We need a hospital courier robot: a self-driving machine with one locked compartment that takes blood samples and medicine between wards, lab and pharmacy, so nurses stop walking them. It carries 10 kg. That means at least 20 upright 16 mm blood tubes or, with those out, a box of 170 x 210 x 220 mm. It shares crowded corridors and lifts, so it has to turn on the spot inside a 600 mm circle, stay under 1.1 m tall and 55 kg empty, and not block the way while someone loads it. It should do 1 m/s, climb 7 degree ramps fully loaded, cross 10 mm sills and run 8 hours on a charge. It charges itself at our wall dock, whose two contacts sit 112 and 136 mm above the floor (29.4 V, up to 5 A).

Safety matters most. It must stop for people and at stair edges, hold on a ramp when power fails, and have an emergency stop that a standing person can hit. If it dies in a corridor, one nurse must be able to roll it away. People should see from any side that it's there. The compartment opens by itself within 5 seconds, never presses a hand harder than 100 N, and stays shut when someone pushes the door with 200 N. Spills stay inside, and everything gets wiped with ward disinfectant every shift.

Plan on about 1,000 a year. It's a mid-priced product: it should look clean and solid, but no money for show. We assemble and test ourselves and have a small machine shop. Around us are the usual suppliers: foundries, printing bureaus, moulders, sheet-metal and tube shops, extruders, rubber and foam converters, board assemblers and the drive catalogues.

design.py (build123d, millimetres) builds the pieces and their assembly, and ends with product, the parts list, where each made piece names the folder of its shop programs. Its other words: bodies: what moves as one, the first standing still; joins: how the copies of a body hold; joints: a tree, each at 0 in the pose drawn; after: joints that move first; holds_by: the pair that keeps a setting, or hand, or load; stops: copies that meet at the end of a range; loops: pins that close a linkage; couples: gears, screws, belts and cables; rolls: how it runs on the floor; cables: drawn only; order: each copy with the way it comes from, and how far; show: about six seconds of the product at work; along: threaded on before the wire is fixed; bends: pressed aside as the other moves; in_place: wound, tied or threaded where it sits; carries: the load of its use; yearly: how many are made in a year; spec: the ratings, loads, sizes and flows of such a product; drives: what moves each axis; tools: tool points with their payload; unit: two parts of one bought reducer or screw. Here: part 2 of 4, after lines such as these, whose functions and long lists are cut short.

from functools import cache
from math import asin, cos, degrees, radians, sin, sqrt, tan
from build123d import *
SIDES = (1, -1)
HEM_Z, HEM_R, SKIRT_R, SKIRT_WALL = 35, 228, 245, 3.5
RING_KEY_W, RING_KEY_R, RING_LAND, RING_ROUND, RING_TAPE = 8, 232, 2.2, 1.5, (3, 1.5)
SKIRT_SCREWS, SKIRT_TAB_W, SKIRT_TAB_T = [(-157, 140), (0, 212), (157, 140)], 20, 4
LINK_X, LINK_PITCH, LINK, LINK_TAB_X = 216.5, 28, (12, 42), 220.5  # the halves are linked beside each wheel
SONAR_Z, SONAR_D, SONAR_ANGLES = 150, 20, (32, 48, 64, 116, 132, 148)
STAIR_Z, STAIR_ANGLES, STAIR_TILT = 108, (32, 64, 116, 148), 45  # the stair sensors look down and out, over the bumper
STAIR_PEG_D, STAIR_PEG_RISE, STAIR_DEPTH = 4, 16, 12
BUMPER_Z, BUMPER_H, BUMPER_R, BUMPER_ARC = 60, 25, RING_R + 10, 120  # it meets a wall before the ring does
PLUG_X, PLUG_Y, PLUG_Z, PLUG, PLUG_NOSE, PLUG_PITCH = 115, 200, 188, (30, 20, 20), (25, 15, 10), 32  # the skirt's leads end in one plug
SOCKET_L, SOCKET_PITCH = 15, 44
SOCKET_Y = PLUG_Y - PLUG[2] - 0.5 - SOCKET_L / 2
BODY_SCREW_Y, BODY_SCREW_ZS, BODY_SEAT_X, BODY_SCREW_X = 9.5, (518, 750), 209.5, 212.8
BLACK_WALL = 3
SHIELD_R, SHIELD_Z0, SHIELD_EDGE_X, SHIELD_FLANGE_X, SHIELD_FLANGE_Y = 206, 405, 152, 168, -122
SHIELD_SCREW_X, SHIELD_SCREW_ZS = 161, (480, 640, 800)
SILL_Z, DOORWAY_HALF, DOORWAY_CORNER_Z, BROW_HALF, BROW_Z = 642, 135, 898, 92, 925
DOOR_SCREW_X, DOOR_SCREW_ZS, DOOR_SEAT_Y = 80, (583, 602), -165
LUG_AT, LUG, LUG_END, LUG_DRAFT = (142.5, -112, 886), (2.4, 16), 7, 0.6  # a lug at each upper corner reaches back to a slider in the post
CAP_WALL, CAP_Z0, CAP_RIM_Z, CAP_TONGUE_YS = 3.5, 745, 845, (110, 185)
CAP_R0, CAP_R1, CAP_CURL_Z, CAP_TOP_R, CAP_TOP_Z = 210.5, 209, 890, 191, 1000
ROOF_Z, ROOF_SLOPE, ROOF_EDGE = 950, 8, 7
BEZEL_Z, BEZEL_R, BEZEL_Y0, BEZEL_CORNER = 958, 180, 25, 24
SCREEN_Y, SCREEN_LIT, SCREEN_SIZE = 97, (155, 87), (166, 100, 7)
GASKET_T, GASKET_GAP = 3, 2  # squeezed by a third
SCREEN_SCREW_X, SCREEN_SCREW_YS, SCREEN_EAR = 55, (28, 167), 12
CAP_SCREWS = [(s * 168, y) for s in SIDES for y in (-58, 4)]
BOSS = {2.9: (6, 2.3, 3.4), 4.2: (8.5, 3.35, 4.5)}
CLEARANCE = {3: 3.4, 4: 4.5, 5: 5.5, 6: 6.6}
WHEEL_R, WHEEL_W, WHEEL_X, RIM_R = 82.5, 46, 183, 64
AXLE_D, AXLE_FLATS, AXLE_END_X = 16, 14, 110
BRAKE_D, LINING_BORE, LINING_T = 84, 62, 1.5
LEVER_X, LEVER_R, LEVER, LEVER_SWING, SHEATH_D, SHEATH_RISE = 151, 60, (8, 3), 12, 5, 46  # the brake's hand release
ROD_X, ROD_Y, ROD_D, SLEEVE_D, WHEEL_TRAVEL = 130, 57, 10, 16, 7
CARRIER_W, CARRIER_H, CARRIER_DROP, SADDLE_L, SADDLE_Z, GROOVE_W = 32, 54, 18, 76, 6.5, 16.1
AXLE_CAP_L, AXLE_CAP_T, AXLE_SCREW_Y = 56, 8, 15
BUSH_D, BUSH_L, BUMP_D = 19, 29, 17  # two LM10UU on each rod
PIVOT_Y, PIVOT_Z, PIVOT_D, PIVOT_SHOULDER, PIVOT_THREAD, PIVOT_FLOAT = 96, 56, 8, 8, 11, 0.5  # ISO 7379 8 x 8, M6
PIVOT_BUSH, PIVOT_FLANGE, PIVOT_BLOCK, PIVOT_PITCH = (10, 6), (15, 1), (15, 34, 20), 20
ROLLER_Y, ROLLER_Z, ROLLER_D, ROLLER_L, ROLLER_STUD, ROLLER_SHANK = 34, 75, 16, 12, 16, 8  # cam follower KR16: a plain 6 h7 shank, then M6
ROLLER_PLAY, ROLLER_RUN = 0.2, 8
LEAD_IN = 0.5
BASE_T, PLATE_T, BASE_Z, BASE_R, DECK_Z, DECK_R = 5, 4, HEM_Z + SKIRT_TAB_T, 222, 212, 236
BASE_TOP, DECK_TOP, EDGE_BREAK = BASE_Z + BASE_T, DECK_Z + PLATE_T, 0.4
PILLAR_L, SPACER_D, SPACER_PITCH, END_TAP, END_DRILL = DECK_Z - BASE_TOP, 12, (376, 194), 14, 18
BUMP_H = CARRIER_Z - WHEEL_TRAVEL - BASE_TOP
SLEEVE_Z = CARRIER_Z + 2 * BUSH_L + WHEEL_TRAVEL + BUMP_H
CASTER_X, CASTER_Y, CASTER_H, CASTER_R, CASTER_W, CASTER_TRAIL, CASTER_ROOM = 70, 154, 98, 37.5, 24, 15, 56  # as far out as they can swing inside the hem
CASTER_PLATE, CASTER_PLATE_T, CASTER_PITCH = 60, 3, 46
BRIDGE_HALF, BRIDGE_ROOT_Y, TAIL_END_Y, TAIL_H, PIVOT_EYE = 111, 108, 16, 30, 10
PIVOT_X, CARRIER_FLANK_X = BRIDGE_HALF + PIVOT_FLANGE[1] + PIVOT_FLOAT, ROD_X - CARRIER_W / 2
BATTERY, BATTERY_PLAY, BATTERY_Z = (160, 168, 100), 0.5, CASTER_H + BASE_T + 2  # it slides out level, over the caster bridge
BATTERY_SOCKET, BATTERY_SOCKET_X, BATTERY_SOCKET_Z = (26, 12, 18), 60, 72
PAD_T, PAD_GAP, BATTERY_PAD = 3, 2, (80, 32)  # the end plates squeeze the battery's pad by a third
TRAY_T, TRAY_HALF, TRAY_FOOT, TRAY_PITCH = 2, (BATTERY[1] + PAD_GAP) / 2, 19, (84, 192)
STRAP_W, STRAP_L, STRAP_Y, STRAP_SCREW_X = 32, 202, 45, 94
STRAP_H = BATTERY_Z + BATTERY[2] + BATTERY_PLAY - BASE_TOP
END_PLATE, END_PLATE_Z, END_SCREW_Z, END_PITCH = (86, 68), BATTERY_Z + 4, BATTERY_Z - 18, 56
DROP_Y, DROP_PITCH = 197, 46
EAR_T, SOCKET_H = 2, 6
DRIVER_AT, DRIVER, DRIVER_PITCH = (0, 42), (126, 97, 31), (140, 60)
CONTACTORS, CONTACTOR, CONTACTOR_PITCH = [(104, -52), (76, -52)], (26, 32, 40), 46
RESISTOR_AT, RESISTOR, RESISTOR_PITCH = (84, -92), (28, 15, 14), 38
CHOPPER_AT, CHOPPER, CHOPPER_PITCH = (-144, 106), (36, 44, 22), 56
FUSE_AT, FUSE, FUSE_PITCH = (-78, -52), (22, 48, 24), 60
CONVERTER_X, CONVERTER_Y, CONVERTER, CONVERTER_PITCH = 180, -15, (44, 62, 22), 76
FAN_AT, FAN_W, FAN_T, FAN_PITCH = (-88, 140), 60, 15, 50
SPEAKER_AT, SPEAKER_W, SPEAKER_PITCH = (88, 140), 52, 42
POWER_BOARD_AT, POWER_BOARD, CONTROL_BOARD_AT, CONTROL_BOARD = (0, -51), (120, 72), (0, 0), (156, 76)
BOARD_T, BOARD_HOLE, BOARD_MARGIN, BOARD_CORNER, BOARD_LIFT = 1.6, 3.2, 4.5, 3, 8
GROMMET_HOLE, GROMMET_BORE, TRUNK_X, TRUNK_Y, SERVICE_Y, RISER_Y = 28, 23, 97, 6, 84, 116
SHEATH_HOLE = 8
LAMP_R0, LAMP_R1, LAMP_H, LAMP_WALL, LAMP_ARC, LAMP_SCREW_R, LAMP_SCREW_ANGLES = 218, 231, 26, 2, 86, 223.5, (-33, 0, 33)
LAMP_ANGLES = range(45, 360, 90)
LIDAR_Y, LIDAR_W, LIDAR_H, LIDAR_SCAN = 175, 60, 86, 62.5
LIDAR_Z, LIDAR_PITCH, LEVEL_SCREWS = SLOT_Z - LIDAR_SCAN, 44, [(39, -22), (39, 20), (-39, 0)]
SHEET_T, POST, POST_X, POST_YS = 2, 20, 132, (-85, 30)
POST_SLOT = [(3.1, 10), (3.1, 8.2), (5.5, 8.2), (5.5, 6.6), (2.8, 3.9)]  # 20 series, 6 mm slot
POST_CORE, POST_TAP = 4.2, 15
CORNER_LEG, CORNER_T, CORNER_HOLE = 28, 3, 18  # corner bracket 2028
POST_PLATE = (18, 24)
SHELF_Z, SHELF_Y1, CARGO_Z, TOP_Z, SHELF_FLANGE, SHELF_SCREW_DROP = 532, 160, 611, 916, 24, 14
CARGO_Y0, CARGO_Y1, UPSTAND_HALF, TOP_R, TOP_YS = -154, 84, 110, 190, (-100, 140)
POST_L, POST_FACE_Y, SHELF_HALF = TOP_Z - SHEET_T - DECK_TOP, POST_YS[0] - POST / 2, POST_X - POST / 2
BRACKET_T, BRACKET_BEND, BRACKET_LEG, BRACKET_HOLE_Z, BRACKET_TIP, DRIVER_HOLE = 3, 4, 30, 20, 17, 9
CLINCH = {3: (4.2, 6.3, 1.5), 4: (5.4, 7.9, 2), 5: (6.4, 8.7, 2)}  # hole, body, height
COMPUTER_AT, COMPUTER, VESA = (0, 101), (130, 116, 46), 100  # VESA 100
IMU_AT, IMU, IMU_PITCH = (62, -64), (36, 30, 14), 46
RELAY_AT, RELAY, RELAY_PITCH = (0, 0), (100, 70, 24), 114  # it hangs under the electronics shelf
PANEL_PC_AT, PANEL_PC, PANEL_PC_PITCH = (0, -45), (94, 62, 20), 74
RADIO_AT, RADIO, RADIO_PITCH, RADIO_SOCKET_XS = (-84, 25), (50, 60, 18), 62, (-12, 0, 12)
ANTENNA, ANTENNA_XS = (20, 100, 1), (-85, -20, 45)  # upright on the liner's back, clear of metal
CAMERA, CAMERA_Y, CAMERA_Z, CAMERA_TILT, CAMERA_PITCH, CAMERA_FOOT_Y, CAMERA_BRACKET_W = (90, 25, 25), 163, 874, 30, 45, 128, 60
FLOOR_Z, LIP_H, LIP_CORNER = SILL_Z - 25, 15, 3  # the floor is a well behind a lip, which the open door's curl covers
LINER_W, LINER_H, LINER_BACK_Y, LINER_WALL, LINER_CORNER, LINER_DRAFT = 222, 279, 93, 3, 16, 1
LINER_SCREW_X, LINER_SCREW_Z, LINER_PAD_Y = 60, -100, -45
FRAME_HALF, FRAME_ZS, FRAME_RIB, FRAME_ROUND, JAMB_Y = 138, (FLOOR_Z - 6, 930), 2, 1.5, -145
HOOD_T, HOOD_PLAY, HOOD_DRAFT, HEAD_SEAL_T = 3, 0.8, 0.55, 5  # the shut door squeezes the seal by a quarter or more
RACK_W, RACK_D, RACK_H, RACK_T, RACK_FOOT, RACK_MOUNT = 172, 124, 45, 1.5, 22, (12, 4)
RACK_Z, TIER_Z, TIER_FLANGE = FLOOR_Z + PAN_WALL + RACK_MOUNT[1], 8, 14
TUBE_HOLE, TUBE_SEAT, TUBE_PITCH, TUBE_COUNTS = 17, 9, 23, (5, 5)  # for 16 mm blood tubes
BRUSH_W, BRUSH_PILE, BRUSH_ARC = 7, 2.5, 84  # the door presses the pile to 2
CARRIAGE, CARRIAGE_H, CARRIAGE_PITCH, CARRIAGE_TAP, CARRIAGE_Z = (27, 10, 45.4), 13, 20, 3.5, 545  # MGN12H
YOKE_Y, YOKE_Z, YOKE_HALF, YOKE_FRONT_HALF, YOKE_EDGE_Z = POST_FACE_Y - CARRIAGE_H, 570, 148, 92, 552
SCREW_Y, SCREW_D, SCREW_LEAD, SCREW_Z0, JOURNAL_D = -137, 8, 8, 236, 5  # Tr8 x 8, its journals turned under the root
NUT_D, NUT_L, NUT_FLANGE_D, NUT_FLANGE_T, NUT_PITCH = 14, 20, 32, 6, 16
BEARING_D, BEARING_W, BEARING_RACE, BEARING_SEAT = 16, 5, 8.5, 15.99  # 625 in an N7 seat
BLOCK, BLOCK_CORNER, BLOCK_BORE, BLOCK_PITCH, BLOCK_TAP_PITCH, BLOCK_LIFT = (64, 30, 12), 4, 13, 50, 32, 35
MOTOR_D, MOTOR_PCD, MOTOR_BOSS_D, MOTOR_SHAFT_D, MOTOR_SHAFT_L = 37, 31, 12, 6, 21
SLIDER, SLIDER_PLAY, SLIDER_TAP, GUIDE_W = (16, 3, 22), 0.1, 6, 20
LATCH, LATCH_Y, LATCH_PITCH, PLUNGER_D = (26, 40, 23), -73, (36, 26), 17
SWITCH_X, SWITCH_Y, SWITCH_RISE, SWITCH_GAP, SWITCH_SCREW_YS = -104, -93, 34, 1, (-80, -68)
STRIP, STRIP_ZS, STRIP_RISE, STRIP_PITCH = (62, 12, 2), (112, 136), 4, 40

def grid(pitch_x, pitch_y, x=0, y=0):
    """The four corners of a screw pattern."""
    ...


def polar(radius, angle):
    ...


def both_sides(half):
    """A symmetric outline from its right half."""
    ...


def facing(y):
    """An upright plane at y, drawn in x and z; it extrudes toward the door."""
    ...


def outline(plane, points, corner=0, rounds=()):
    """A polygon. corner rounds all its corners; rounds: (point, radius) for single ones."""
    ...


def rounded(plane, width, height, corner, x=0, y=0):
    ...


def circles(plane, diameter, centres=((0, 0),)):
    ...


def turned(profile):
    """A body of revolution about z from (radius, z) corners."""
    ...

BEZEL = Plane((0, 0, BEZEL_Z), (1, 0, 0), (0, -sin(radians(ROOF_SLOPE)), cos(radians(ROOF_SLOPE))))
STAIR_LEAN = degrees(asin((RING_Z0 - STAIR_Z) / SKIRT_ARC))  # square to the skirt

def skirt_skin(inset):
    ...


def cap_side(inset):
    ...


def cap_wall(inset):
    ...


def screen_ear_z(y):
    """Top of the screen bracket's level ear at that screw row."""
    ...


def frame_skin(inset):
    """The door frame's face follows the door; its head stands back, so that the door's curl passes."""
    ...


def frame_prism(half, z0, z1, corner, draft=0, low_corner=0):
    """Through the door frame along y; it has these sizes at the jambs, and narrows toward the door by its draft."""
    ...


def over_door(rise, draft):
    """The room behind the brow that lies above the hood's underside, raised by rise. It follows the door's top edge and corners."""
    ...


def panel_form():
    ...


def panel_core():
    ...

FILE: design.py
def make_service_panel():
    with BuildPart() as part:
        add(panel_form())
        add(panel_core(), mode=Mode.SUBTRACT)
    return part.part


def make_lamp_carrier():
    """A quarter of the band that carries the light strip; its middle lies on the x axis."""
    with BuildPart() as part:
        section = [(LAMP_R0, 0), (LAMP_R1, 0), (LAMP_R1 - 0.3, LAMP_H), (LAMP_R1 - LAMP_WALL, LAMP_H), (LAMP_R1 - LAMP_WALL - 0.3, LAMP_WALL), (LAMP_R0, LAMP_WALL)]
        revolve(outline(Plane.XZ.rotated((0, 0, -LAMP_ARC / 2)), section, rounds=[(section[4], LAMP_WALL / 2)]), Axis.Z, LAMP_ARC)
        extrude(circles(Plane.XY, CLEARANCE[3], [polar(LAMP_SCREW_R, a) for a in LAMP_SCREW_ANGLES]), LAMP_WALL, mode=Mode.SUBTRACT)
    return part.part


# ---- Hole patterns that mating pieces share

def pair(pitch, x=0, y=0):
    """Two screws, one behind the other."""
    return [(x, y + s * pitch / 2) for s in SIDES]


def across(pitch, x=0, y=0):
    """Two screws, side by side."""
    return [(x + s * pitch / 2, y) for s in SIDES]


def board_holes(size, x=0, y=0):
    return grid(size[0] - 2 * BOARD_MARGIN, size[1] - 2 * BOARD_MARGIN, x, y) + pair(size[1] - 2 * BOARD_MARGIN, x, y)


RODS, CASTERS = grid(2 * ROD_X, 2 * ROD_Y), grid(2 * CASTER_X, 2 * CASTER_Y)
SPACERS = grid(*SPACER_PITCH)
POSTS = [(s * POST_X, y) for y in POST_YS for s in SIDES]
POST_FEET = [Location((x, y, DECK_TOP), 90 * x / POST_X if y < 0 else 0) for x, y in POSTS]
FOOT_BOLTS = [tuple((foot * Pos(0, -POST / 2 - CORNER_HOLE)).position)[:2] for foot in POST_FEET]
HEM_SCREWS = [(x, s * y) for s in SIDES for x, y in SKIRT_SCREWS]
SKIRT_HOLES = SKIRT_SCREWS + across(2 * LINK_X, 0, LINK_PITCH / 2)
PIVOTS, ROLLERS = [(s * PIVOT_Y, PIVOT_Z) for s in SIDES], [(s * ROLLER_Y, ROLLER_Z) for s in SIDES]
PIVOT_BLOCKS = grid(2 * PIVOT_X + PIVOT_BLOCK[0], 2 * PIVOT_Y)
BRIDGE_SCREWS = [p for block in PIVOT_BLOCKS for p in pair(PIVOT_PITCH, *block)]
SHEATHS = [(s * LEVER_X, -s * LEVER_R) for s in SIDES]
CASTER_SCREWS = [p for j in SIDES for i in SIDES for p in grid(CASTER_PITCH, CASTER_PITCH, i * CASTER_X, j * CASTER_Y)]
STRAP_SCREWS = grid(2 * STRAP_SCREW_X, 2 * STRAP_Y) + grid(*TRAY_PITCH)
END_SCREWS = across(END_PITCH, 0, END_SCREW_Z)
PLUG_SCREWS, SOCKET_SCREWS = pair(PLUG_PITCH, PLUG_X, PLUG_Z), across(SOCKET_PITCH, PLUG_X, SOCKET_Y)
RACK_FEET = grid(RACK_W - RACK_FOOT + 3, RACK_D - RACK_FOOT)
DROP_SCREWS = grid(DROP_PITCH, 2 * DROP_Y)
UNIT_SCREWS = (grid(*DRIVER_PITCH, *DRIVER_AT) + [p for at in CONTACTORS for p in pair(CONTACTOR_PITCH, *at)] + pair(FUSE_PITCH, *FUSE_AT)
               + across(RESISTOR_PITCH, *RESISTOR_AT) + pair(CHOPPER_PITCH, *CHOPPER_AT)
               + grid(2 * CONVERTER_X, CONVERTER_PITCH, 0, CONVERTER_Y) + grid(SPEAKER_PITCH, SPEAKER_PITCH, *SPEAKER_AT))
FAN_SCREWS = grid(FAN_PITCH, FAN_PITCH, *FAN_AT)
LAMP_SCREWS = [polar(LAMP_SCREW_R, quarter + a) for quarter in LAMP_ANGLES for a in LAMP_SCREW_ANGLES]
LIDAR_FEET = [(x, LIDAR_Y + y) for x, y in LEVEL_SCREWS]
MOTOR_SCREWS = [(x, SCREW_Y + y) for x, y in (polar(MOTOR_PCD / 2, a) for a in range(45, 360, 90))]
BLOCK_SCREWS, UPPER_BLOCK_SCREWS = across(BLOCK_PITCH, 0, SCREW_Y), across(BLOCK_TAP_PITCH, 0, SCREW_Y)
SWITCH_SCREWS = [(SWITCH_X, y) for y in SWITCH_SCREW_YS]
SHELF_GROMMETS, TOP_GROMMETS = across(2 * TRUNK_X, 0, TRUNK_Y), across(2 * TRUNK_X, 0, RISER_Y)
DECK_GROMMETS = SHELF_GROMMETS + across(2 * TRUNK_X, 0, SERVICE_Y)
SHELF_UNIT_SCREWS = grid(*LATCH_PITCH, 0, LATCH_Y) + across(IMU_PITCH, *IMU_AT) + SWITCH_SCREWS
RELAY_SCREWS = across(RELAY_PITCH, *RELAY_AT)
TOP_UNIT_SCREWS = pair(PANEL_PC_PITCH, *PANEL_PC_AT) + across(RADIO_PITCH, *RADIO_AT) + across(CAMERA_PITCH, 0, CAMERA_FOOT_Y)
CARRIAGE_SCREWS = [p for s in SIDES for p in grid(CARRIAGE_PITCH, CARRIAGE_PITCH, s * POST_X, CARRIAGE_Z)]
DOOR_SCREWS = [(s * DOOR_SCREW_X, z) for s in SIDES for z in DOOR_SCREW_ZS]
GUIDE_TAP = LUG_AT[0] - POST_X, POST_FACE_Y - SLIDER[1] - LUG_AT[1]
SHIELD_SCREWS = [(s * SHIELD_SCREW_X, z) for s in SIDES for z in SHIELD_SCREW_ZS]
BODY_SCREWS = [(s * BODY_SCREW_Y, z) for z in BODY_SCREW_ZS for s in SIDES]
LINER_SCREWS = across(2 * LINER_SCREW_X, 0, LINER_SCREW_Z)
STRIP_STUDS = [p for z in STRIP_ZS for p in across(STRIP_PITCH, 0, z)]
POST_BOLT_ZS = (SHELF_Z - SHELF_SCREW_DROP, CARGO_Z - SHELF_SCREW_DROP)
BASE_TAPS = {5: BRIDGE_SCREWS, 4: HEM_SCREWS + STRAP_SCREWS, 3: DROP_SCREWS}
BRIDGE_TAPS = {5: CASTER_SCREWS[:8]}
DECK_TAPS = {4: BLOCK_SCREWS, 3: UNIT_SCREWS + FAN_SCREWS + LAMP_SCREWS + LIDAR_FEET + SWITCH_SCREWS + SOCKET_SCREWS + board_holes(POWER_BOARD, *POWER_BOARD_AT)}
LINER_PLACE = Location((0, LINER_BACK_Y, FLOOR_Z + LINER_H / 2 * cos(radians(LINER_DRAFT))), (-LINER_DRAFT, 0, 0))  # tipped by its draft, so that its floor is level
LINER_BACK = Plane(LINER_PLACE * Plane.XZ.location)
CAMERA_BACK = Plane((0, CAMERA_Y, CAMERA_Z), (1, 0, 0), (0, cos(radians(CAMERA_TILT)), -sin(radians(CAMERA_TILT))))


def holes(patterns):
    """Takes round holes, {diameter: centres}, out of the sketch in hand."""
    for diameter, centres in patterns.items():
        with Locations(*centres):
            Circle(diameter / 2, mode=Mode.SUBTRACT)


def bent(plane, middle, thickness, radius):
    """The section of a bent sheet from the corners of its middle line."""
    points = [Vector(p) for p in middle]
    ways = [(b - a).normalized() for a, b in zip(points, points[1:])]
    normals = [Vector(-w.Y, w.X) for w in (ways[0], *ways, ways[-1])]
    mitres = [(a + b) * (thickness / 2 / (1 + a.dot(b))) for a, b in zip(normals, normals[1:])]
    with BuildSketch(plane) as sketch:
        Polygon(*[p - m for p, m in zip(points, mitres)], *[p + m for p, m in zip(points, mitres)][::-1], align=None)
        for point, mitre, before, after in zip(points[1:], mitres[1:], ways, ways[1:]):
            inward = mitre if before.cross(after).Z > 0 else -mitre
            fillet(sketch.vertices().sort_by_distance(point - inward)[0], radius + thickness)
            fillet(sketch.vertices().sort_by_distance(point + inward)[0], radius)
    return sketch.sketch


# ---- Base

def base_blank():
    with BuildPart() as part:
        with BuildSketch() as plan:
            Circle(BASE_R)
            Rectangle(2 * BASE_R + 2, 2 * (SKIRT_SCREWS[1][1] + 8), mode=Mode.INTERSECT)
            holes({2 * CASTER_ROOM: CASTERS})  # room for the casters to swing
            with Locations(*grid(2 * (CASTER_X - CASTER_W) + 150, 2 * (SKIRT_SCREWS[0][1] + 8) + 100)):
                Rectangle(150, 100, mode=Mode.SUBTRACT)
            with Locations(*across(2 * WHEEL_X + 40)):
                Rectangle(WHEEL_W + 48, 2 * WHEEL_R + 3, mode=Mode.SUBTRACT)
            with Locations(*across(2 * WHEEL_X)):  # room for the brakes
                Rectangle(2 * (WHEEL_X - ROD_X) - CARRIER_W + 4, BRAKE_D - 12, mode=Mode.SUBTRACT)
            fillet([v for v in plan.vertices() if abs(abs(v.Y) - CASTER_Y) > 1], 4)
            with Locations(*pair(2 * DROP_Y)):
                RectangleRounded(30, 14, 4, mode=Mode.SUBTRACT)
            holes({CLEARANCE[6]: RODS + SPACERS, **BASE_TAPS})
        extrude(amount=BASE_T)
    return part.part


def make_base_plate():
    """A hand that lifts the robot by its hem meets the underside's outline and windows, so their edges are broken."""
    with BuildPart() as part:
        add(base_blank())
        chamfer([e for wire in part.faces().sort_by(Axis.Z)[0].wires() if len(wire.edges()) > 1 for e in wire.edges()], EDGE_BREAK)
    return part.part


def make_caster_bridge():
    """A channel over two casters. Its cheeks reach past the pivots to the carriers' rollers; the origin is on the robot's axis, at the floor."""
    x, top, reach = BRIDGE_HALF - BASE_T / 2, CASTER_H + BASE_T, CASTER_PLATE / 2 + 2
    tail_z0, tail_z1, sole = ROLLER_Z - TAIL_H / 2, ROLLER_Z + TAIL_H / 2, PIVOT_Z - PIVOT_EYE
    with BuildPart() as part:
        extrude(bent(Plane.XZ, both_sides([(x, BASE_TOP), (x, top - BASE_T / 2)]), BASE_T, BASE_T), -BASE_R)
        with BuildSketch(Plane.YZ):
            add(outline(Plane.XY, [(TAIL_END_Y, tail_z1), (TAIL_END_Y, tail_z0), (ROLLER_Y + PIVOT_EYE, tail_z0), (PIVOT_Y - PIVOT_EYE, sole), (PIVOT_Y + PIVOT_EYE, sole),
                                   (CASTER_Y - CASTER_W, 2 * CASTER_R), (CASTER_Y + reach, 2 * CASTER_R), (CASTER_Y + reach, top + BASE_T),
                                   (BRIDGE_ROOT_Y, top + BASE_T), (BRIDGE_ROOT_Y, tail_z1)], 2.5))
            with Locations(ROLLERS[0]):
                SlotCenterToCenter(ROLLER_RUN, ROLLER_D + ROLLER_PLAY, mode=Mode.SUBTRACT)
            holes({PIVOT_BUSH[0]: PIVOTS[:1]})
        extrude(amount=BRIDGE_HALF, both=True, mode=Mode.INTERSECT)
        notch = [(END_PLATE[0] / 2 + 5, CASTER_Y - reach), (CASTER_X + reach, PIVOT_Y)]  # the battery's end plate comes out this way
        extrude(outline(Plane.XY.offset(CASTER_H), both_sides(notch), 4), BASE_T, mode=Mode.SUBTRACT)
        extrude(circles(Plane.XY.offset(CASTER_H), 5, BRIDGE_TAPS[5]), BASE_T, mode=Mode.SUBTRACT)
    return part.part


def make_pivot_block():
    with BuildPart() as part:
        with BuildSketch():
            Rectangle(*PIVOT_BLOCK[:2])
            holes({CLEARANCE[5]: pair(PIVOT_PITCH)})
        extrude(amount=PIVOT_BLOCK[2])
        extrude(circles(Plane.YZ, 6, [(0, PIVOT_Z - BASE_TOP)]), PIVOT_BLOCK[0], both=True, mode=Mode.SUBTRACT)
    return part.part


def make_skirt_link():
    with BuildPart() as part:
        with BuildSketch():
            RectangleRounded(*LINK, 3)
            holes({4: pair(LINK_PITCH)})
        extrude(amount=BASE_T)
    return part.part


def pillar(diameter):
    """A length of bar from base plate to deck, tapped M6 at both ends."""
    end = turned([(0, 0), (3.3, 0), (3, 0.3), (3, END_TAP), (2.5, END_TAP), (2.5, END_DRILL), (0, END_DRILL + 1.5)])
    with BuildPart() as part:
        extrude(circles(Plane.XY, diameter), PILLAR_L)
        chamfer(part.edges().filter_by(GeomType.CIRCLE), LEAD_IN)
        with Locations(Location(), Location((0, 0, PILLAR_L), (180, 0, 0))):
            add(end, mode=Mode.SUBTRACT)
    return part.part


def make_spacer():
    return pillar(SPACER_D)


def make_guide_rod():
    """Ground shaft, h6. Its screws float in their holes, so the carrier sets pitch and lean before they are tightened."""
    return pillar(ROD_D)


def make_wheel_carrier():
    """The origin is on the axle. Each cross hole is reamed 6 H7 at both ends for a KR16's shank, and tapped M6 between them."""
    with BuildPart() as part:
        with BuildSketch(Plane.XY.offset(-CARRIER_DROP)):
            SlotCenterToCenter(2 * ROD_Y, CARRIER_W, rotation=90)
            holes({BUSH_D: pair(2 * ROD_Y), 6: pair(2 * AXLE_SCREW_Y)})
        extrude(amount=CARRIER_H)
        chamfer([e for e in part.edges().filter_by(GeomType.CIRCLE) if abs(e.radius - BUSH_D / 2) < 0.01], LEAD_IN)
        for width, floor in ((SADDLE_L, SADDLE_Z), (GROOVE_W, -AXLE_FLATS / 2)):
            with BuildSketch(Plane.XY.offset(floor)):
                Rectangle(CARRIER_W, width)
            extrude(amount=CARRIER_H, mode=Mode.SUBTRACT)
        extrude(circles(Plane.YZ, 6, [(y, z - WHEEL_R) for y, z in ROLLERS]), CARRIER_W, both=True, mode=Mode.SUBTRACT)
    return part.part


def make_axle_cap():
    """Bears on the axle's upper flat and stands clear of the saddle, so that its screws squeeze."""
    with BuildPart() as part:
        with BuildSketch():
            RectangleRounded(CARRIER_W, AXLE_CAP_L, 4)
            holes({CLEARANCE[6]: pair(2 * AXLE_SCREW_Y)})
        extrude(amount=AXLE_CAP_T)
    return part.part


def tube(outside, bore, length):
    with BuildPart() as part:
        with BuildSketch():
            Circle(outside / 2)
            Circle(bore / 2, mode=Mode.SUBTRACT)
        extrude(amount=length)
    return part.part


def make_battery_tray():
    """A plinth as high as the caster bridges; the end plates are screwed to its legs."""
    section = [(TRAY_HALF + TRAY_FOOT, TRAY_T / 2), (TRAY_HALF - TRAY_T / 2, TRAY_T / 2), (TRAY_HALF - TRAY_T / 2, BATTERY_Z - BASE_TOP - TRAY_T / 2)]
    with BuildPart() as part:
        extrude(bent(Plane.YZ, both_sides(section), TRAY_T, TRAY_T), BATTERY[0] / 2 - 10, both=True)
        extrude(circles(Plane.XY, CLEARANCE[4], grid(*TRAY_PITCH)), TRAY_T, mode=Mode.SUBTRACT)
        extrude(circles(Plane.XY, 2 * CASTER_ROOM, CASTERS), TRAY_T, mode=Mode.SUBTRACT)
        extrude(circles(Plane.XZ, CLINCH[4][0], across(END_PITCH, 0, END_SCREW_Z - BASE_TOP)), TRAY_HALF, both=True, mode=Mode.SUBTRACT)
    return part.part


def make_battery_strap():
    """A hoop that the battery slides through."""
    x, top = BATTERY[0] / 2 + BATTERY_PLAY + TRAY_T / 2, STRAP_H + TRAY_T / 2
    with BuildPart() as part:
        extrude(bent(Plane.XZ, both_sides([(STRAP_L / 2, TRAY_T / 2), (x, TRAY_T / 2), (x, top)]), TRAY_T, TRAY_T), STRAP_W / 2, both=True)
        extrude(circles(Plane.XY, CLEARANCE[4], across(2 * STRAP_SCREW_X)), TRAY_T, mode=Mode.SUBTRACT)
    return part.part


def make_battery_end_plate():
    with BuildPart() as part:
        with BuildSketch():
            RectangleRounded(*END_PLATE, 6)
            holes({CLEARANCE[4]: across(END_PITCH, 0, END_SCREW_Z - END_PLATE_Z)})
        extrude(amount=TRAY_T)
    return part.part


def make_battery_pad():
    with BuildPart() as part:
        extrude(rounded(Plane.XY, *BATTERY_PAD, 6), PAD_T)
    return part.part


def make_liner_pad():
    """Beds the liner's floor on the cargo shelf."""
    with BuildPart() as part:
        extrude(rounded(Plane.XY, LINER_W - 2 * LINER_CORNER, 2 * (LINER_PAD_Y - SCREW_Y - 7), 6), PAD_T)
    return part.part


def make_deck():
    with BuildPart() as part:
        with BuildSketch():
            Circle(DECK_R)
            with Locations(*pair(2 * DECK_R)):  # notches for the light ring's keys
                Rectangle(RING_KEY_W + 0.4, 2 * (DECK_R - RING_KEY_R) + 1, mode=Mode.SUBTRACT)
            grille = [SPEAKER_AT] + [(SPEAKER_AT[0] + x, SPEAKER_AT[1] + y) for x, y in (polar(14, a) for a in range(0, 360, 60))]
            holes({CLEARANCE[6]: RODS + SPACERS, CLEARANCE[5]: POSTS + FOOT_BOLTS, CLEARANCE[3]: MOTOR_SCREWS,
                   MOTOR_BOSS_D + 0.3: [(0, SCREW_Y)], GROMMET_HOLE: DECK_GROMMETS, SHEATH_HOLE: SHEATHS, FAN_W - 4: [FAN_AT], 9: grille, **DECK_TAPS})
        extrude(amount=PLATE_T)
    return part.part


def make_lidar_plate():
    with BuildPart() as part:
        with BuildSketch():
            RectangleRounded(LIDAR_W + 32, LIDAR_W, 5)
            holes({CLEARANCE[3]: LEVEL_SCREWS + across(LIDAR_PITCH)})
        extrude(amount=PLATE_T)
    return part.part


def make_charging_strip():
    with BuildPart() as part:
        with BuildSketch():
            SlotOverall(*STRIP[:2])
            holes({3: across(STRIP_PITCH)})
        extrude(amount=STRIP[2])
    return part.part


def board(size):
    with BuildPart() as part:
        with BuildSketch():
            RectangleRounded(*size, BOARD_CORNER)
            holes({BOARD_HOLE: board_holes(size)})
        extrude(amount=BOARD_T)
    return part.part


def make_power_board():
    return board(POWER_BOARD)


def make_control_board():
    return board(CONTROL_BOARD)

# ---- Upper frame and door drive

def post_section():
    """The corners of the extrusion's outline."""
    side = [(POST / 2, POST / 2 - 1), (POST / 2 - 1, POST / 2), *both_sides(POST_SLOT)]
    return [(x * c - y * s, x * s + y * c) for c, s in ((1, 0), (0, 1), (-1, 0), (0, -1)) for x, y in side]


def make_post():
    with BuildPart() as part:
        extrude(outline(Plane.XY, post_section()), POST_L)
        extrude(circles(Plane.XY, POST_CORE), POST_L, mode=Mode.SUBTRACT)
        for z in (0, POST_L - POST_TAP):
            extrude(circles(Plane.XY.offset(z), 5), POST_TAP, mode=Mode.SUBTRACT)
        extrude(circles(Plane.YZ, CLEARANCE[5], [(0, z - DECK_TOP) for z in POST_BOLT_ZS]), POST, both=True, mode=Mode.SUBTRACT)
    return part.part


def make_post_plate():
    """Under a bolt's head: it bridges the post's slot and bears on the solid corners."""
    with BuildPart() as part:
        with BuildSketch():
            RectangleRounded(*POST_PLATE, 2)
            holes({CLEARANCE[5]: [(0, 0)]})
        extrude(amount=PLATE_T)
    return part.part


def shelf_channel(back_y):
    """A shelf between the posts, its top at z = 0 and its side flanges turned down."""
    x = SHELF_HALF - SHEET_T / 2
    with BuildPart() as part:
        extrude(bent(facing(back_y), both_sides([(x, -SHELF_FLANGE), (x, -SHEET_T / 2)]), SHEET_T, SHEET_T), back_y - POST_FACE_Y)
        extrude(circles(Plane.YZ, CLINCH[5][0], [(y, -SHELF_SCREW_DROP) for y in POST_YS]), SHELF_HALF, both=True, mode=Mode.SUBTRACT)
    return part.part


def make_electronics_shelf():
    with BuildPart() as part:
        add(shelf_channel(SHELF_Y1))
        lip_y = POST_FACE_Y - 3 * SHEET_T  # the lip carries the latch when the door is forced
        extrude(bent(Plane.YZ, [(POST_FACE_Y, -SHEET_T / 2), (lip_y, -SHEET_T / 2), (lip_y, -SHELF_FLANGE)], SHEET_T, SHEET_T), UPSTAND_HALF, both=True)
        for diameter, centres in ((CLINCH[3][0], SHELF_UNIT_SCREWS + RELAY_SCREWS + board_holes(CONTROL_BOARD, *CONTROL_BOARD_AT)),
                                  (CLEARANCE[4], grid(VESA, VESA, *COMPUTER_AT)), (GROMMET_HOLE, SHELF_GROMMETS)):
            extrude(circles(Plane.XY, diameter, centres), -SHEET_T, mode=Mode.SUBTRACT)
    return part.part


def make_cargo_shelf():
    back, root_y = Plane(Pos(0, 0, -CARGO_Z) * LINER_BACK.location).offset(-LINER_WALL), CARGO_Y1
    tip = back.from_local_coords((0, LINER_SCREW_Z + 12, -SHEET_T / 2))
    with BuildPart() as part:
        add(shelf_channel(root_y))
        with BuildSketch():  # the nose carries the lead screw's upper bearing
            add(outline(Plane.XY, both_sides([(SHELF_HALF - 14, POST_FACE_Y), (SHELF_HALF - 14, SCREW_Y), (SHELF_HALF - 36, CARGO_Y0)])))
            holes({CLEARANCE[4]: UPPER_BLOCK_SCREWS})
        extrude(amount=-SHEET_T)
        upstand = [(root_y, -SHEET_T / 2), (tip.Y - (tip.Z + SHEET_T / 2) * tan(radians(LINER_DRAFT)), -SHEET_T / 2), (tip.Y, tip.Z)]
        extrude(bent(Plane.YZ, upstand, SHEET_T, SHEET_T), UPSTAND_HALF, both=True)
        extrude(circles(back, CLINCH[4][0], LINER_SCREWS), -SHEET_T, mode=Mode.SUBTRACT)
    return part.part


def make_top_plate():
    with BuildPart() as part:
        with BuildSketch() as plan:
            Circle(TOP_R)
            with Locations((0, sum(TOP_YS) / 2)):
                Rectangle(2 * TOP_R + 2, TOP_YS[1] - TOP_YS[0], mode=Mode.INTERSECT)
            fillet(plan.vertices(), 8)
            holes({CLEARANCE[5]: POSTS, BOSS[4.2][2]: CAP_SCREWS, CLINCH[3][0]: TOP_UNIT_SCREWS, GROMMET_HOLE: TOP_GROMMETS})
        extrude(amount=-SHEET_T)
    return part.part


def make_side_bracket():
    """From two posts out to the body's seam; its screws lie in z = 0."""
    x0, x1 = POST_X + POST / 2, BODY_SEAT_X
    web, lip = BRACKET_T / 2 - BRACKET_HOLE_Z, BRACKET_LEG - BRACKET_HOLE_Z
    y0, y1, inner, outer = POST_FACE_Y, POST_YS[1] + POST / 2, x0 + BRACKET_T / 2, x1 - BRACKET_T / 2
    with BuildPart() as part:
        extrude(bent(facing(y1), [(inner, lip), (inner, web), (outer, web), (outer, lip)], BRACKET_T, BRACKET_BEND), y1 - y0)
        plan = [(x0, y0), (x0 + 24, y0), (x1 - 16, -BRACKET_TIP), (x1, -BRACKET_TIP), (x1, BRACKET_TIP), (x1 - 16, BRACKET_TIP), (x0 + 16, y1), (x0, y1)]
        extrude(outline(Plane.XY, plan), BRACKET_LEG, both=True, mode=Mode.INTERSECT)
        extrude(circles(Plane.YZ.offset(x0), CLEARANCE[5], [(y, 0) for y in POST_YS]), BRACKET_T, mode=Mode.SUBTRACT)
        extrude(circles(Plane.YZ.offset(x1), CLINCH[4][0], across(2 * BODY_SCREW_Y)), -BRACKET_T, mode=Mode.SUBTRACT)
        extrude(circles(Plane.XY, DRIVER_HOLE, CAP_SCREWS[:2]), -BRACKET_HOLE_Z, mode=Mode.SUBTRACT)  # for a driver to the cap's screws
    return part.part


def make_door_carrier():
    """A Z section: its back lies on both carriages, its web on the nut, its front carries the door."""
    back, front, web = YOKE_Y - SHEET_T / 2, DOOR_SEAT_Y + SHEET_T / 2, SHEET_T / 2
    low, high = CARRIAGE_Z - 18 - YOKE_Z, DOOR_SCREW_ZS[1] + 7 - YOKE_Z
    with BuildPart() as part:
        extrude(bent(Plane.YZ, [(back, low), (back, web), (front, web), (front, high)], SHEET_T, SHEET_T), YOKE_HALF, both=True)
        plan = [(YOKE_HALF, YOKE_Y), (YOKE_HALF, YOKE_Y - 12), (YOKE_FRONT_HALF, DOOR_SEAT_Y + 12), (YOKE_FRONT_HALF, DOOR_SEAT_Y)]
        extrude(outline(Plane.XY, both_sides(plan)), 60, both=True, mode=Mode.INTERSECT)
        extrude(rounded(facing(YOKE_Y), 2 * YOKE_FRONT_HALF, 60, 6, 0, YOKE_EDGE_Z - 30 - YOKE_Z), SHEET_T, mode=Mode.SUBTRACT)
        extrude(circles(facing(YOKE_Y), CLEARANCE[3], [(x, z - YOKE_Z) for x, z in CARRIAGE_SCREWS]), SHEET_T, mode=Mode.SUBTRACT)
        extrude(circles(facing(DOOR_SEAT_Y), BOSS[4.2][2], [(x, z - YOKE_Z) for x, z in DOOR_SCREWS]), -SHEET_T, mode=Mode.SUBTRACT)
        extrude(circles(Plane.XY, NUT_D + 0.6, [(0, SCREW_Y)]), SHEET_T, mode=Mode.SUBTRACT)
        extrude(circles(Plane.XY, CLEARANCE[3], grid(NUT_PITCH, NUT_PITCH, 0, SCREW_Y)), SHEET_T, mode=Mode.SUBTRACT)
    return part.part


def make_door_guide():
    """An angle from a slider to the door's lug, whose draft it follows; the origin is on the slider's face."""
    x, z = GUIDE_TAP
    leg = [(x - SHEET_T / 2 + (z - height) * tan(radians(LUG_DRAFT)), height) for height in (SHEET_T / 2, z + LUG_END)]
    with BuildPart() as part:
        extrude(bent(Plane.XZ, [(-LUG_END, SHEET_T / 2), *leg], SHEET_T, SHEET_T), GUIDE_W / 2, both=True)
        extrude(circles(Plane.XY, CLEARANCE[3]), SHEET_T, mode=Mode.SUBTRACT)
        extrude(circles(Plane.YZ, 3, [(0, z)]), 2 * x, mode=Mode.SUBTRACT)
    return part.part


def make_bearing_block():
    """Both are screwed from above: the lower through its plain holes into the deck, the upper through the cargo shelf into its threads."""
    with BuildPart() as part:
        with BuildSketch():
            RectangleRounded(*BLOCK[:2], BLOCK_CORNER)
            holes({BLOCK_BORE: [(0, 0)], CLEARANCE[4]: across(BLOCK_PITCH), 4: across(BLOCK_TAP_PITCH)})
        extrude(amount=BLOCK[2])
        extrude(circles(Plane.XY.offset(BLOCK[2]), BEARING_SEAT), -BEARING_W, mode=Mode.SUBTRACT)
        chamfer([e for e in part.edges().filter_by(GeomType.CIRCLE).group_by(Axis.Z)[-1] if e.radius > BLOCK_BORE / 2], LEAD_IN)
    return part.part


def make_switch_bracket():
    with BuildPart() as part:
        section = [(SHEET_T / 2, SWITCH_RISE + 11), (SHEET_T / 2, SHEET_T / 2), (SWITCH_SCREW_YS[1] + 6 - SWITCH_Y, SHEET_T / 2)]
        extrude(bent(Plane.YZ, section, SHEET_T, SHEET_T), 10, both=True)
        extrude(circles(Plane.XZ, 8.4, [(0, SWITCH_RISE)]), -SHEET_T, mode=Mode.SUBTRACT)
        extrude(circles(Plane.XY, CLEARANCE[3], [(0, y - SWITCH_Y) for y in SWITCH_SCREW_YS]), SHEET_T, mode=Mode.SUBTRACT)
    return part.part


def make_camera_bracket():
    back = Plane(Pos(0, 0, -TOP_Z) * CAMERA_BACK.location)
    tip = back.from_local_coords((0, CAMERA[1] / 2, -SHEET_T / 2))
    knee_y = tip.Y + (SHEET_T / 2 - tip.Z) * tan(radians(CAMERA_TILT))
    with BuildPart() as part:
        extrude(bent(Plane.YZ, [(CAMERA_FOOT_Y - 9, SHEET_T / 2), (knee_y, SHEET_T / 2), (tip.Y, tip.Z)], SHEET_T, SHEET_T), CAMERA_BRACKET_W / 2, both=True)
        extrude(circles(Plane.XY, CLEARANCE[3], across(CAMERA_PITCH, 0, CAMERA_FOOT_Y)), SHEET_T, mode=Mode.SUBTRACT)
        extrude(circles(back, CLEARANCE[3], across(CAMERA_PITCH)), -SHEET_T, mode=Mode.SUBTRACT)
    return part.part


def make_screen_bracket():
    """Presses the screen against its gasket; both ears are level, since the cap's bosses stand along its draw."""
    y0, y1 = SCREEN_SCREW_YS
    z0, z1 = (screen_ear_z(y) - SHEET_T / 2 - BEZEL_Z for y in SCREEN_SCREW_YS)
    mitre = SHEET_T / 2 * tan(radians(ROOF_SLOPE / 2))
    with BuildPart() as part:
        extrude(bent(Plane.YZ, [(y0 - 6, z0), (y0 + SCREEN_EAR + mitre, z0), (y1 - SCREEN_EAR + mitre, z1), (y1 + 6, z1)], SHEET_T, SHEET_T), SCREEN_SCREW_X + 8, both=True)
        extrude(circles(Plane.XY, BOSS[2.9][2], [p for y in SCREEN_SCREW_YS for p in across(2 * SCREEN_SCREW_X, 0, y)]), 30, both=True, mode=Mode.SUBTRACT)
        extrude(rounded(Plane(Pos(0, 0, -BEZEL_Z) * BEZEL.location), 80, 60, 8, 0, SCREEN_Y), -30, mode=Mode.SUBTRACT)
    return part.part


def make_specimen_rack():
    x = RACK_W / 2 - RACK_FOOT
    with BuildPart() as part:
        extrude(bent(Plane.XZ, both_sides([(RACK_W / 2, RACK_T / 2), (x, RACK_T / 2), (x, RACK_H - RACK_T / 2)]), RACK_T, RACK_T), RACK_D / 2, both=True)
        with Locations((0, 0, RACK_H)), GridLocations(TUBE_PITCH, TUBE_PITCH, *TUBE_COUNTS):
            Hole(TUBE_HOLE / 2)
    return part.part


def make_rack_tier():
    """Spot-welded between the rack's legs; each tube's round end sits in one of its seats."""
    x = RACK_W / 2 - RACK_FOOT - RACK_T
    with BuildPart() as part:
        extrude(bent(Plane.XZ, both_sides([(x, TIER_FLANGE), (x, RACK_T / 2)]), RACK_T, RACK_T), RACK_D / 2, both=True)
        with Locations((0, 0, RACK_T)), GridLocations(TUBE_PITCH, TUBE_PITCH, *TUBE_COUNTS):
            Hole(TUBE_SEAT / 2)
    return part.part


def make_screen_gasket():
    with BuildPart() as part:
        with BuildSketch():
            RectangleRounded(*SCREEN_SIZE[:2], 3)
            RectangleRounded(SCREEN_LIT[0] + 1, SCREEN_LIT[1] + 1, 2, mode=Mode.SUBTRACT)
        extrude(amount=GASKET_T)
    return part.part



STANDING = (Align.CENTER, Align.CENTER, Align.MIN)
HUB_BEARING_ZS = (-22, 9)  # 6202
HUB_SHOULDER_Z, LINING_Z = ROD_X + CARRIER_W / 2 - WHEEL_X, 2 - WHEEL_W / 2 - LINING_T


def make_hub_stator():
    """The fixed axle with its 27-slot stator and the encoder's housing; z runs outward from the wheel's middle."""
    end = AXLE_END_X - WHEEL_X
    with BuildPart() as part:
        add(turned([(0, end), (AXLE_D / 2 - LEAD_IN, end), (AXLE_D / 2, end + LEAD_IN), (AXLE_D / 2, -22.1), (7.48, -22.1), (7.48, -10.9), (10, -10.9), (10, -3), (38, -3),
                    (38, -12), (54, -12), (54, 12), (38, 12), (38, 3), (19, 3), (19, 7), (10, 7), (10, 8.9), (7.48, 8.9), (7.48, 19.5), (0, 19.5)]))
        with PolarLocations(49, 27):
            Box(12, 3, 24, mode=Mode.SUBTRACT)
        with Locations(*[(s * (AXLE_FLATS / 2 + 2), 0, end) for s in SIDES]):
            Box(4, AXLE_D, LINING_Z - 1 - end, align=STANDING, mode=Mode.SUBTRACT)
    return part.part


def make_hub_rotor():
    """Rim, magnet ring and both covers."""
    w = WHEEL_W / 2
    return turned([(9, -w), (26, -w), (30, 2 - w), (RIM_R, 2 - w), (RIM_R, w - 2), (30, w - 2), (26, w), (0, w), (0, 20), (17.5, 20), (17.5, 9), (22, 9), (22, 17),
                   (59, 17), (59, 13), (55, 13), (55, -13), (59, -13), (59, -17), (22, -17), (22, -11), (17.5, -11), (17.5, -22), (9, -22)])


def make_brake_lever():
    """Turns the brake's ball ramp, which draws the armature off its springs. The ramp isn't drawn"""
    with BuildPart() as part:
        with BuildSketch(Plane.XY.offset(LEVER_X - WHEEL_X)):
            with Locations((0, LEVER_R / 2)):
                SlotCenterToCenter(LEVER_R, LEVER[0], rotation=90)
            Circle(LINING_BORE / 2, mode=Mode.SUBTRACT)
        extrude(amount=LEVER[1] / 2, both=True)
    return part.part


def make_hub_brake():
    """Magnet and sprung armature, on the axle's flats. Without current the armature presses the lining on the rotor's cover."""
    with BuildPart() as part:
        with BuildSketch(Plane.XY.offset(HUB_SHOULDER_Z)) as bore:
            Circle(AXLE_D / 2)
            Rectangle(AXLE_FLATS, 2 * AXLE_D, mode=Mode.INTERSECT)
        extrude(circles(Plane.XY.offset(HUB_SHOULDER_Z), BRAKE_D), LINING_Z - HUB_SHOULDER_Z)
        extrude(bore.sketch, LINING_Z - HUB_SHOULDER_Z, mode=Mode.SUBTRACT)
        extrude(circles(Plane.XY.offset(LINING_Z), LINING_BORE), -1, mode=Mode.SUBTRACT)
        lever_plane, arm = Plane.XY.offset(LEVER_X - WHEEL_X), SHEATH_RISE - 20
        extrude(outline(lever_plane, [(arm, 20), (arm + 8, 20), (arm + 8, LEVER_R), (arm, LEVER_R)]), LEVER[1], both=True)  # the stop for the cable's sheath
        for diameter, mode in ((SHEATH_D + 3, Mode.ADD), (SHEATH_D + 0.2, Mode.SUBTRACT)):
            extrude(circles(Plane.YZ.offset(arm), diameter, [(LEVER_R, LEVER_X - WHEEL_X)]), SHEATH_RISE - arm, mode=mode)
        with BuildSketch(lever_plane):  # the lever's window
            edges = [Vector(s * LEVER[0] / 2, y).rotate(Axis.Z, -LEVER_SWING * (s > 0)) for s, y in ((-1, 0), (1, 0), (1, BRAKE_D / 2 + 1), (-1, BRAKE_D / 2 + 1))]
            Polygon(*edges, align=None)
            Circle(LINING_BORE / 2 - 0.05, mode=Mode.SUBTRACT)
        extrude(amount=LEVER[1] / 2 + 0.05, both=True, mode=Mode.SUBTRACT)
    return part.part


def make_brake_lining():
    return tube(BRAKE_D, LINING_BORE, LINING_T)


def make_hub_bearing():
    return tube(35, 15, 11)


def make_tyre():
    with BuildPart() as part:
        add(tube(2 * WHEEL_R, 2 * RIM_R, WHEEL_W).moved(Pos(0, 0, -WHEEL_W / 2)))
        fillet(part.edges().filter_by(GeomType.CIRCLE).group_by(SortBy.RADIUS)[-1], 9)
        with Locations((0, 0, -7), (0, 0, 7)):
            Torus(WHEEL_R, 1.5, mode=Mode.SUBTRACT)
    return part.part


def make_bush():
    """LM10UU, bonded into the carrier. Its balls aren't drawn"""
    with BuildPart() as part:
        add(tube(BUSH_D - 0.02, ROD_D + 0.04, BUSH_L))
        chamfer(part.edges().filter_by(GeomType.CIRCLE), LEAD_IN)
    return part.part


def make_rod_sleeve():
    """Backs the upper bump stop."""
    return tube(SLEEVE_D, ROD_D + 0.2, DECK_Z - SLEEVE_Z)


def make_bump_stop():
    return tube(BUMP_D, ROD_D - 0.5, BUMP_H)


def make_caster_plate():
    with BuildPart() as part:
        with BuildSketch(Plane.XY.offset(CASTER_H)):
            RectangleRounded(CASTER_PLATE, CASTER_PLATE, 6)
            holes({CLEARANCE[5]: grid(CASTER_PITCH, CASTER_PITCH)})
        extrude(amount=-CASTER_PLATE_T)
        add(turned([(r, CASTER_H - drop) for r, drop in ((0, 0), (6, 0), (6, 15.1), (9, 15.1), (9, 18), (0, 18))]))  # king pin
    return part.part


def make_caster_fork():
    top, crown = CASTER_H - CASTER_PLATE_T - 0.05, CASTER_H - 15
    with BuildPart() as part:
        add(turned([(6.05, crown), (23, crown), (23, crown + 6), (20, top), (6.05, top)]))
        for s in SIDES:
            cheek = [(-16, crown + 3), (16, crown + 3), (CASTER_TRAIL + 10, CASTER_R - 9), (CASTER_TRAIL - 7, CASTER_R - 9)]
            extrude(outline(Plane.YZ.offset(s * (CASTER_W / 2 + 1.35)), cheek, 2), 1.25, both=True)
        extrude(circles(Plane.YZ, 8, [(CASTER_TRAIL, CASTER_R)]), CASTER_W / 2 + 4, both=True)
    return part.part


def make_caster_wheel():
    with BuildPart() as part:
        with BuildSketch(Plane.YZ):
            Circle(CASTER_R)
            Circle(4.05, mode=Mode.SUBTRACT)
        extrude(amount=CASTER_W / 2, both=True)
        fillet(part.edges().filter_by(GeomType.CIRCLE).group_by(SortBy.RADIUS)[-1], 6)
    return part.part


def make_pivot_bush():
    (outside, length), (flange, rim), bore = PIVOT_BUSH, PIVOT_FLANGE, PIVOT_D / 2 + 0.02
    return turned([(bore, rim), (flange / 2, rim), (flange / 2, 0), (outside / 2, 0), (outside / 2, rim - length + 0.3), (outside / 2 - 0.3, rim - length), (bore, rim - length)])


def make_pivot_screw():
    """ISO 7379; the origin is on its shoulder."""
    r, head = PIVOT_D / 2 - 0.01, PIVOT_SHOULDER
    return screw(6, PIVOT_THREAD, [(3, 0), (r, 0), (r, head), (6.5, head), (6.5, head + 5), (6, head + 5.5)], 4)


def make_carrier_roller():
    """KR16; the origin is on its collar. Ring, needles and stud are drawn as one"""
    r = ROLLER_D / 2
    return screw(6, ROLLER_STUD, [(3, 0), (6, 0), (6, 0.6), (r, 0.6), (r, ROLLER_L - 0.7), (r - 0.3, ROLLER_L - 0.4), (6, ROLLER_L - 0.4), (6, ROLLER_L)], 4)


def make_battery():
    with BuildPart() as part:
        Box(*BATTERY, align=STANDING)
        fillet(part.edges(), 4)
        with Locations(*[(s * BATTERY_SOCKET_X, (BATTERY[1] + BATTERY_SOCKET[1]) / 2, BATTERY_SOCKET_Z) for s in SIDES]):  # sockets: switches, and XT60 with CAN
            Box(*BATTERY_SOCKET)
        with BuildSketch(Plane.XY.offset(BATTERY_SOCKET_Z)):  # handle
            with Locations((0, BATTERY[1] / 2)):
                RectangleRounded(88, 54, 10)
                RectangleRounded(78, 44, 5, mode=Mode.SUBTRACT)
        extrude(amount=6, both=True)
    return part.part


def unit(size, screws, sockets=(), fins=0):
    """A cased unit on a mounting flange. sockets: (x, y, width, depth) on its top."""
    with BuildPart() as part:
        with BuildSketch():
            RectangleRounded(*(max(size[k], 2 * max(p[k] for p in screws) + 9) for k in (0, 1)), 3)
            holes({CLEARANCE[3]: screws})
        extrude(amount=EAR_T)
        extrude(rounded(Plane.XY, *size[:2], 3), size[2])
        if fins:
            with Locations((0, 0, size[2])), GridLocations(5, 0, fins, 1):
                Box(2.5, size[1] - 24, 6, mode=Mode.SUBTRACT)
        for x, y, width, depth in sockets:
            with Locations((x, y, size[2])):
                Box(width, depth, SOCKET_H, align=STANDING)
    return part.part


def make_servo_driver():
    return unit(DRIVER, grid(*DRIVER_PITCH), [(52, -34, 12, 22), (-52, -34, 12, 22), (20, -41, 24, 10), (-20, -41, 12, 8), (-52, 10, 12, 16), (-52, 34, 12, 12)], 13)


def make_contactor():
    return unit(CONTACTOR, pair(CONTACTOR_PITCH), [(0, 0, 22, 26)])


def make_precharge_resistor():
    return unit(RESISTOR, across(RESISTOR_PITCH), [(s * 10, 0, 4, 4) for s in SIDES])


def make_brake_chopper():
    return unit(CHOPPER, pair(CHOPPER_PITCH), [(0, -17, 12, 8)], 6)


def make_safety_relay():
    return unit(RELAY, across(RELAY_PITCH), [(0, s * 26, 80, 10) for s in SIDES])


def make_fuse_holder():
    return unit(FUSE, pair(FUSE_PITCH), [(0, s * 16, 12, 10) for s in SIDES])


def make_converter():
    return unit(CONVERTER, pair(CONVERTER_PITCH), [(0, s * 25, 16, 8) for s in SIDES], 7)


def make_inertial_unit():
    return unit(IMU, across(IMU_PITCH), [(0, 0, 12, 6)])


def make_screen_computer():
    with BuildPart() as part:
        add(unit(PANEL_PC, pair(PANEL_PC_PITCH), fins=13))
        with Locations(*[(s * PANEL_PC[0] / 2, y, 12) for s in SIDES for y in (-10, 15)]):  # sockets
            Box(4, 15, 10)
        with Locations((20, PANEL_PC[1] / 2, 12)):
            Box(15, 4, 10)
    return part.part


def make_lift_radio():
    with BuildPart() as part:
        add(unit(RADIO, across(RADIO_PITCH)))
        extrude(circles(Plane.XZ, 6, [(x, 12) for x in RADIO_SOCKET_XS]), -RADIO[1] / 2 - 8)  # SMA sockets
        with Locations((14, -RADIO[1] / 2, 12)):
            Box(12, 4, 8)
    return part.part


def make_antenna():
    with BuildPart() as part:
        extrude(rounded(Plane.XY, *ANTENNA[:2], 2), -ANTENNA[2])
        extrude(rounded(Plane.XY, 8, 10, 1, 0, ANTENNA[1] / 2 - 5), -4)  # its lead's gland
    return part.part


def make_skirt_plug():
    """Its tapered nose finds the socket as the skirt slides on."""
    with BuildPart() as part:
        add(unit(PLUG, pair(PLUG_PITCH)))
        extrude(rounded(Plane.XY.offset(PLUG[2]), *PLUG_NOSE[:2], 2.5), PLUG_NOSE[2])
        chamfer(part.edges().group_by(Axis.Z)[-1], 2)
    return part.part


def make_skirt_socket():
    """Hangs under the deck."""
    drop = DECK_Z - PLUG_Z
    with BuildPart() as part:
        add(unit((PLUG[0] + 4, SOCKET_L, drop + PLUG[1] / 2), across(SOCKET_PITCH)))
        extrude(rounded(facing(-SOCKET_L / 2), PLUG_NOSE[0] + 1, PLUG_NOSE[1] + 1, 2.5, 0, drop), -PLUG_NOSE[2], mode=Mode.SUBTRACT)
    return part.part


def make_drop_sensor():
    with BuildPart() as part:
        add(unit((35, 20, 13), across(DROP_PITCH), [(0, 0, 10, 5)]))
        extrude(circles(Plane.XY, 10, across(15)), -2)
    return part.part


def make_fan():
    with BuildPart() as part:
        with BuildSketch():
            RectangleRounded(FAN_W, FAN_W, 4)
            holes({FAN_W - 3: [(0, 0)], CLEARANCE[3]: grid(FAN_PITCH, FAN_PITCH)})
            Circle(13)
            with PolarLocations(20.5, 7):
                Rectangle(18, 1.5, rotation=20)
        extrude(amount=FAN_T)
    return part.part


def make_speaker():
    with BuildPart() as part:
        with BuildSketch():
            RectangleRounded(SPEAKER_W, SPEAKER_W, 5)
            holes({CLEARANCE[3]: grid(SPEAKER_PITCH, SPEAKER_PITCH)})
        extrude(amount=EAR_T)
        add(turned([(0, 0), (24, 0), (24, 4), (15, 12), (15, 22), (0, 22)]))
        Cone(22, 8, 7, align=STANDING, mode=Mode.SUBTRACT)
    return part.part


def make_computer():
    with BuildPart() as part:
        extrude(rounded(Plane.XY, *COMPUTER[:2], 5), COMPUTER[2])
        with Locations((0, 0, COMPUTER[2])), GridLocations(8, 0, 14, 1):
            Box(5, COMPUTER[1], 18, mode=Mode.SUBTRACT)
        with Locations(*[(s * COMPUTER[0] / 2, y, 20) for s in SIDES for y in (-42, -21, 0, 21, 42)]):  # sockets
            Box(4, 15, 10)
        extrude(circles(Plane.XY, 4, grid(VESA, VESA)), 8, mode=Mode.SUBTRACT)
    return part.part


def make_lidar():
    with BuildPart() as part:
        extrude(rounded(Plane.XY, LIDAR_W, LIDAR_W, 6), LIDAR_SCAN - 10)
        add(turned([(0, 40), (28, 40), (28, LIDAR_SCAN - 8), (23, LIDAR_H), (0, LIDAR_H)]))
        extrude(circles(facing(0), 12, across(24, 0, 14)), LIDAR_W / 2 + 12)  # M12 sockets
        extrude(circles(Plane.XY, 3, across(LIDAR_PITCH)), 6, mode=Mode.SUBTRACT)
    return part.part


def make_levelling_buffer():
    """The levelling screws squeeze it by about 1 mm."""
    return tube(10, CLEARANCE[3], 6.5)


def make_depth_camera():
    with BuildPart() as part:
        extrude(rounded(Plane.XY, *CAMERA[:2], 10), CAMERA[2])
        extrude(circles(Plane.XY.offset(CAMERA[2]), 9, [(x, 0) for x in (-32, -17, 10, 32)]), -1, mode=Mode.SUBTRACT)
        extrude(circles(Plane.XY, 3, across(CAMERA_PITCH)), 5, mode=Mode.SUBTRACT)
    return part.part


def make_touchscreen():
    with BuildPart() as part:
        extrude(rounded(Plane.XY, *SCREEN_SIZE[:2], 3), SCREEN_SIZE[2])
        extrude(rounded(Plane.XY, 79, 59, 8), -8)  # its controller, located in the bracket's window
    return part.part


def make_sonar():
    """Its sleeve's barb catches behind the skirt's wall."""
    r = SONAR_D / 2
    return turned([(0, -20), (r - 1, -20), (r - 1, -10), (r + 0.6, -4.6), (r, -4.6), (r, 0.9), (r + 2, 0.9), (r + 1, 2.4), (7, 2.4), (7, 2), (0, 2)])


def make_stair_sensor():
    """Snaps into the skirt like a sonar; a peg keeps its window looking down. x is up."""
    r, nose = SONAR_D / 2, 14
    window = [(-r - 3, 2), (-r - 3 + (nose - 2) * tan(radians(STAIR_TILT + STAIR_LEAN)), nose)]
    with BuildPart() as part:
        extrude(outline(Plane.XZ, [(-r - 3, 0), *window, (r - 2, nose), (STAIR_PEG_RISE + 5, 2), (STAIR_PEG_RISE + 5, 0)]), r + 2, both=True)
        add(turned([(0, -STAIR_DEPTH), (r - 1, -STAIR_DEPTH), (r - 1, -9), (r + 0.6, -SKIRT_WALL - 0.3), (r, -SKIRT_WALL - 0.3), (r, 0), (0, 0)]))
        extrude(circles(Plane.XY, STAIR_PEG_D - 0.2, [(STAIR_PEG_RISE, 0)]), -SKIRT_WALL)
    return part.part


def make_bumper_strip():
    """A hollow rubber edge that feels walls, feet and kerbs; drawn solid"""
    z0, z1 = BUMPER_Z - BUMPER_H / 2, BUMPER_Z + BUMPER_H / 2
    with BuildPart() as part:
        section = [(BASE_R - 2, z0), (BUMPER_R, z0), (BUMPER_R, z1), (BASE_R - 2, z1)]
        revolve(outline(Plane.XZ.rotated((0, 0, 90 - BUMPER_ARC / 2)), section, 9), Axis.Z, BUMPER_ARC)
        add(skirt_skin(0), mode=Mode.SUBTRACT)
    return part.part


def pile(arc, z0, z1, root=SHIELD_R - BLACK_WALL):
    """A strip on a cover's inside, as it stands before the door presses it."""
    tip = SHIELD_R - BLACK_WALL - BRUSH_PILE
    with BuildPart() as part:
        revolve(outline(Plane.XZ.rotated((0, 0, -90 - arc / 2)), [(tip, z0), (root, z0), (root, z1), (tip, z1)]), Axis.Z, arc)
    return part.part


def make_brush_seal():
    return pile(BRUSH_ARC, SILL_Z - 2 - BRUSH_W, SILL_Z - 2)


def make_side_brush():
    """Closes the gap between the door's edge and the shield."""
    return pile(2, SILL_Z - 2 - BRUSH_W, CAP_RIM_Z - 3)


def make_cap_brush():
    """Carries the side brush on, up to the head seal."""
    with BuildPart() as part:
        add(pile(2, CAP_RIM_Z, DOORWAY_CORNER_Z + 1, CAP_R1))
        add(cap_side(CAP_WALL), rotation=(0, 0, 180), mode=Mode.INTERSECT)
    return part.part

def make_head_seal():
    """Under the door frame's hood, as it stands before the door presses it; it fills the slit under the brow."""
    with BuildPart() as part:
        add(over_door(-HEAD_SEAL_T, HOOD_DRAFT))
        add(over_door(0, HOOD_DRAFT), mode=Mode.SUBTRACT)
        add(frame_prism(FRAME_HALF - FRAME_RIB - 0.5, *FRAME_ZS, 8), mode=Mode.INTERSECT)
        add(cap_wall(CAP_WALL + HOOD_PLAY), mode=Mode.INTERSECT)
        add(frame_skin(-FRAME_ROUND), mode=Mode.SUBTRACT)
    return part.part
